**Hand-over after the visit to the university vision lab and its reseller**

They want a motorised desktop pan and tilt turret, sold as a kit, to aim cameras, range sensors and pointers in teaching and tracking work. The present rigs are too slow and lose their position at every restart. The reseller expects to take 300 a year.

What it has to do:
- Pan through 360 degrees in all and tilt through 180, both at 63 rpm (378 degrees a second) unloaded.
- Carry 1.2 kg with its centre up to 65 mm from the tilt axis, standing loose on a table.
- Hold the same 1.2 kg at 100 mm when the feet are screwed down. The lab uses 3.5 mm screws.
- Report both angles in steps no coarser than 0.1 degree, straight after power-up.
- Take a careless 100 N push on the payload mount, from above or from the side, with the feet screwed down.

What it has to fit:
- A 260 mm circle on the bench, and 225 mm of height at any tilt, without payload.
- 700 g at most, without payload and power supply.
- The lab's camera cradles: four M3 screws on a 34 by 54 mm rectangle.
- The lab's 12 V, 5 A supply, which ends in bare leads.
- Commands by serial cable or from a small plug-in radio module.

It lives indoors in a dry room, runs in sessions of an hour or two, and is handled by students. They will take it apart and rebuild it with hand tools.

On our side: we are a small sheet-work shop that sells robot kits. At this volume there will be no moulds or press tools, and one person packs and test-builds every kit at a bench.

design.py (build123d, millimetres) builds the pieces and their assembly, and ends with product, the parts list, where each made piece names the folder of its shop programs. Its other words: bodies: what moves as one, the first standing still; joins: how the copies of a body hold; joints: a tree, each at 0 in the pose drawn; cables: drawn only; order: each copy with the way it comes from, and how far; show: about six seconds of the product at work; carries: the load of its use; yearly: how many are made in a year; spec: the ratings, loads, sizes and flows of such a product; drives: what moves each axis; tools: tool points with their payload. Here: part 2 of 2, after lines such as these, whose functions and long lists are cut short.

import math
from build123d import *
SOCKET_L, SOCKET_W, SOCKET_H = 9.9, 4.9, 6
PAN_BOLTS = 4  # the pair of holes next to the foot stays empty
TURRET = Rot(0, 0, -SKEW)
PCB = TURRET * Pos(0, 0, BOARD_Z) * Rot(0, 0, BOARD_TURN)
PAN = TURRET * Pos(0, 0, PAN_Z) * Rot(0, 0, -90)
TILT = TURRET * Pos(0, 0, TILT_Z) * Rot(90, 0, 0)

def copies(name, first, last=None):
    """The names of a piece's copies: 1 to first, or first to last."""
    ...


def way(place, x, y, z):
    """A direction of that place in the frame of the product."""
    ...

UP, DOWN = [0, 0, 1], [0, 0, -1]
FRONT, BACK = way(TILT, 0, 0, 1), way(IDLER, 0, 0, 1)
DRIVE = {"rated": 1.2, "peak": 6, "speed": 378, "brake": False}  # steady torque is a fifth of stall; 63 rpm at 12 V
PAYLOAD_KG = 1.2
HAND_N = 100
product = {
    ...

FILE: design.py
    "order": [
        {"group": "pan servo", "steps": [
            {"put": ["Servo case-1", "Servo output-1", *copies("Servo socket", 2)]},
            {"put": ["Thrust washer-1"], "from": UP, "travel": 10},
            {"put": ["Horn-1"], "from": UP, "travel": 10},
            {"put": ["Horn screw-1"], "from": UP, "travel": 15},
            {"put": ["Nut-1", "Nut-3"], "from": way(PAN, 1, 0, 0), "travel": 10},
            {"put": ["Nut-2", "Nut-4"], "from": way(PAN, -1, 0, 0), "travel": 10},
        ]},
        {"group": "idler", "steps": [
            {"put": ["Idler hub-1"]},
            {"put": ["Idler bearing inner ring-1", "Idler bearing outer ring-1"], "from": FRONT, "travel": 10},
        ]},
        {"group": "tilt servo", "steps": [
            {"put": ["Servo case-2", "Servo output-2", *copies("Servo socket", 3, 4)]},
            {"put": ["Thrust washer-2"], "from": FRONT, "travel": 10},
            {"put": ["Horn-2"], "from": FRONT, "travel": 10},
            {"put": ["Horn screw-2"], "from": FRONT, "travel": 15},
            {"put": ["@idler"], "from": BACK, "travel": 10},
            {"put": ["Idler cap-1"], "from": BACK, "travel": 10},
            {"put": ["Idler screw-1"], "from": BACK, "travel": 15},
            {"put": copies("Nut", 5, 8), "from": DOWN, "travel": 10},
            {"put": ["Nut-13", "Nut-16"], "from": way(TILT, 1, 0, 0), "travel": 10},
            {"put": ["Nut-14", "Nut-15"], "from": way(TILT, -1, 0, 0), "travel": 10},
            {"put": ["Finger cover-1"], "from": FRONT, "travel": 30},
            {"put": copies("Cover screw", 2), "from": FRONT, "travel": 15},
            {"put": ["Finger cover-2"], "from": BACK, "travel": 30},
            {"put": copies("Cover screw", 3, 4), "from": BACK, "travel": 15},
        ]},
        {"group": "carrier", "steps": [
            {"put": ["Hinge bracket-1"]},
            {"put": ["Payload plate-1"], "from": UP, "travel": 10},
            {"put": copies("Plate screw", 4), "from": UP, "travel": 15},
            {"put": copies("Nut", 9, 12), "from": DOWN, "travel": 10},
        ]},
        {"group": "head", "steps": [
            {"put": ["Deck-1"]},
            {"put": ["Bottom bracket-1"], "from": UP, "travel": 10},
            {"put": copies("Washer", 5, 8), "from": DOWN, "travel": 10},
            {"put": copies("Deck screw", 4), "from": DOWN, "travel": 15},
            {"put": copies("Servo spacer", PAN_BOLTS), "from": UP, "travel": 10},
            {"put": ["@pan servo"], "from": UP, "travel": 20},
            {"put": copies("Washer", PAN_BOLTS), "from": DOWN, "travel": 10},
            {"put": copies("Pan servo screw", PAN_BOLTS), "from": DOWN, "travel": 25},
            {"put": ["Side bracket-1"], "from": UP, "travel": 15},
            {"put": copies("Bracket screw", 8), "from": UP, "travel": 15},
            {"put": ["@tilt servo"], "from": UP, "travel": 20},
            {"put": copies("Tilt servo screw", 2), "from": FRONT, "travel": 15},
            {"put": copies("Tilt servo screw", 3, 4), "from": BACK, "travel": 15},
            {"put": ["@carrier"], "from": UP, "travel": 25},
            {"put": copies("Bracket screw", 9, 13), "from": FRONT, "travel": 10},
            {"put": copies("Bracket screw", 14, 18), "from": BACK, "travel": 10},
        ]},
        {"group": "controller", "steps": [
            {"put": ["Controller board-1"]},
            {"put": [*copies("Bus socket", 3), "Supply header-1", "Reset header-1"], "from": UP, "travel": 10},
            {"put": copies("Jumper", 2), "from": UP, "travel": 10},
        ]},
        {"put": ["Base plate-1"]},
        {"put": copies("Bumper", 12), "from": DOWN, "travel": 10},
        {"put": copies("Board standoff", 4), "from": UP, "travel": 10},
        {"put": copies("Board post screw", 4), "from": DOWN, "travel": 15},
        {"put": ["@controller"], "from": UP, "travel": 20},
        {"put": copies("Board screw", 4), "from": UP, "travel": 20},
        {"put": copies("Long standoff", 4), "from": UP, "travel": 30},
        {"put": copies("Post screw", 4), "from": DOWN, "travel": 15},
        {"put": copies("Short standoff", 4), "from": UP, "travel": 15},
        {"put": ["@head"], "from": UP, "travel": 30},
        {"put": copies("Post screw", 5, 8), "from": UP, "travel": 15},
        # The cables go on last: the first one drops through the deck's slot, and each plug comes in from the open side
        *[{"put": [name], "path": [[SOCKET_H * c for c in way(place, 0, 0, 1)], [3 * SOCKET_W * c for c in way(place, side, 0, 0)]]}
          for name, place, side in (("Bus plug-1", PCB, 1), ("Bus plug-2", PAN, 1), ("Bus plug-3", PAN, -1), ("Bus plug-4", TILT, -1))],
    ],
    "carries": [{"on": ["Payload plate-1"], "newtons": round(9.81 * PAYLOAD_KG)}],
    "show": [
        {"move": {"pan": -70, "tilt": 40}, "seconds": 1},
        {"move": {"pan": -70, "tilt": -85}, "seconds": 1},
        {"move": {"pan": 110, "tilt": -30}, "seconds": 1.8},
        {"move": {"pan": 110, "tilt": 85}, "seconds": 1},
        {"move": {"pan": 0, "tilt": 0}, "seconds": 1.2},
    ],
    "spec": {"grams": 600, "size": [235, 235, 200], "volts": 12, "watts": 60,
             "loads": [*[{"joint": joint, "newton_metres": DRIVE["peak"]} for joint in ("pan", "tilt")],
                       *[{"on": "Payload plate-1", "newtons": HAND_N, "way": push} for push in (DOWN, FRONT, way(TURRET, 1, 0, 0))]]},
}
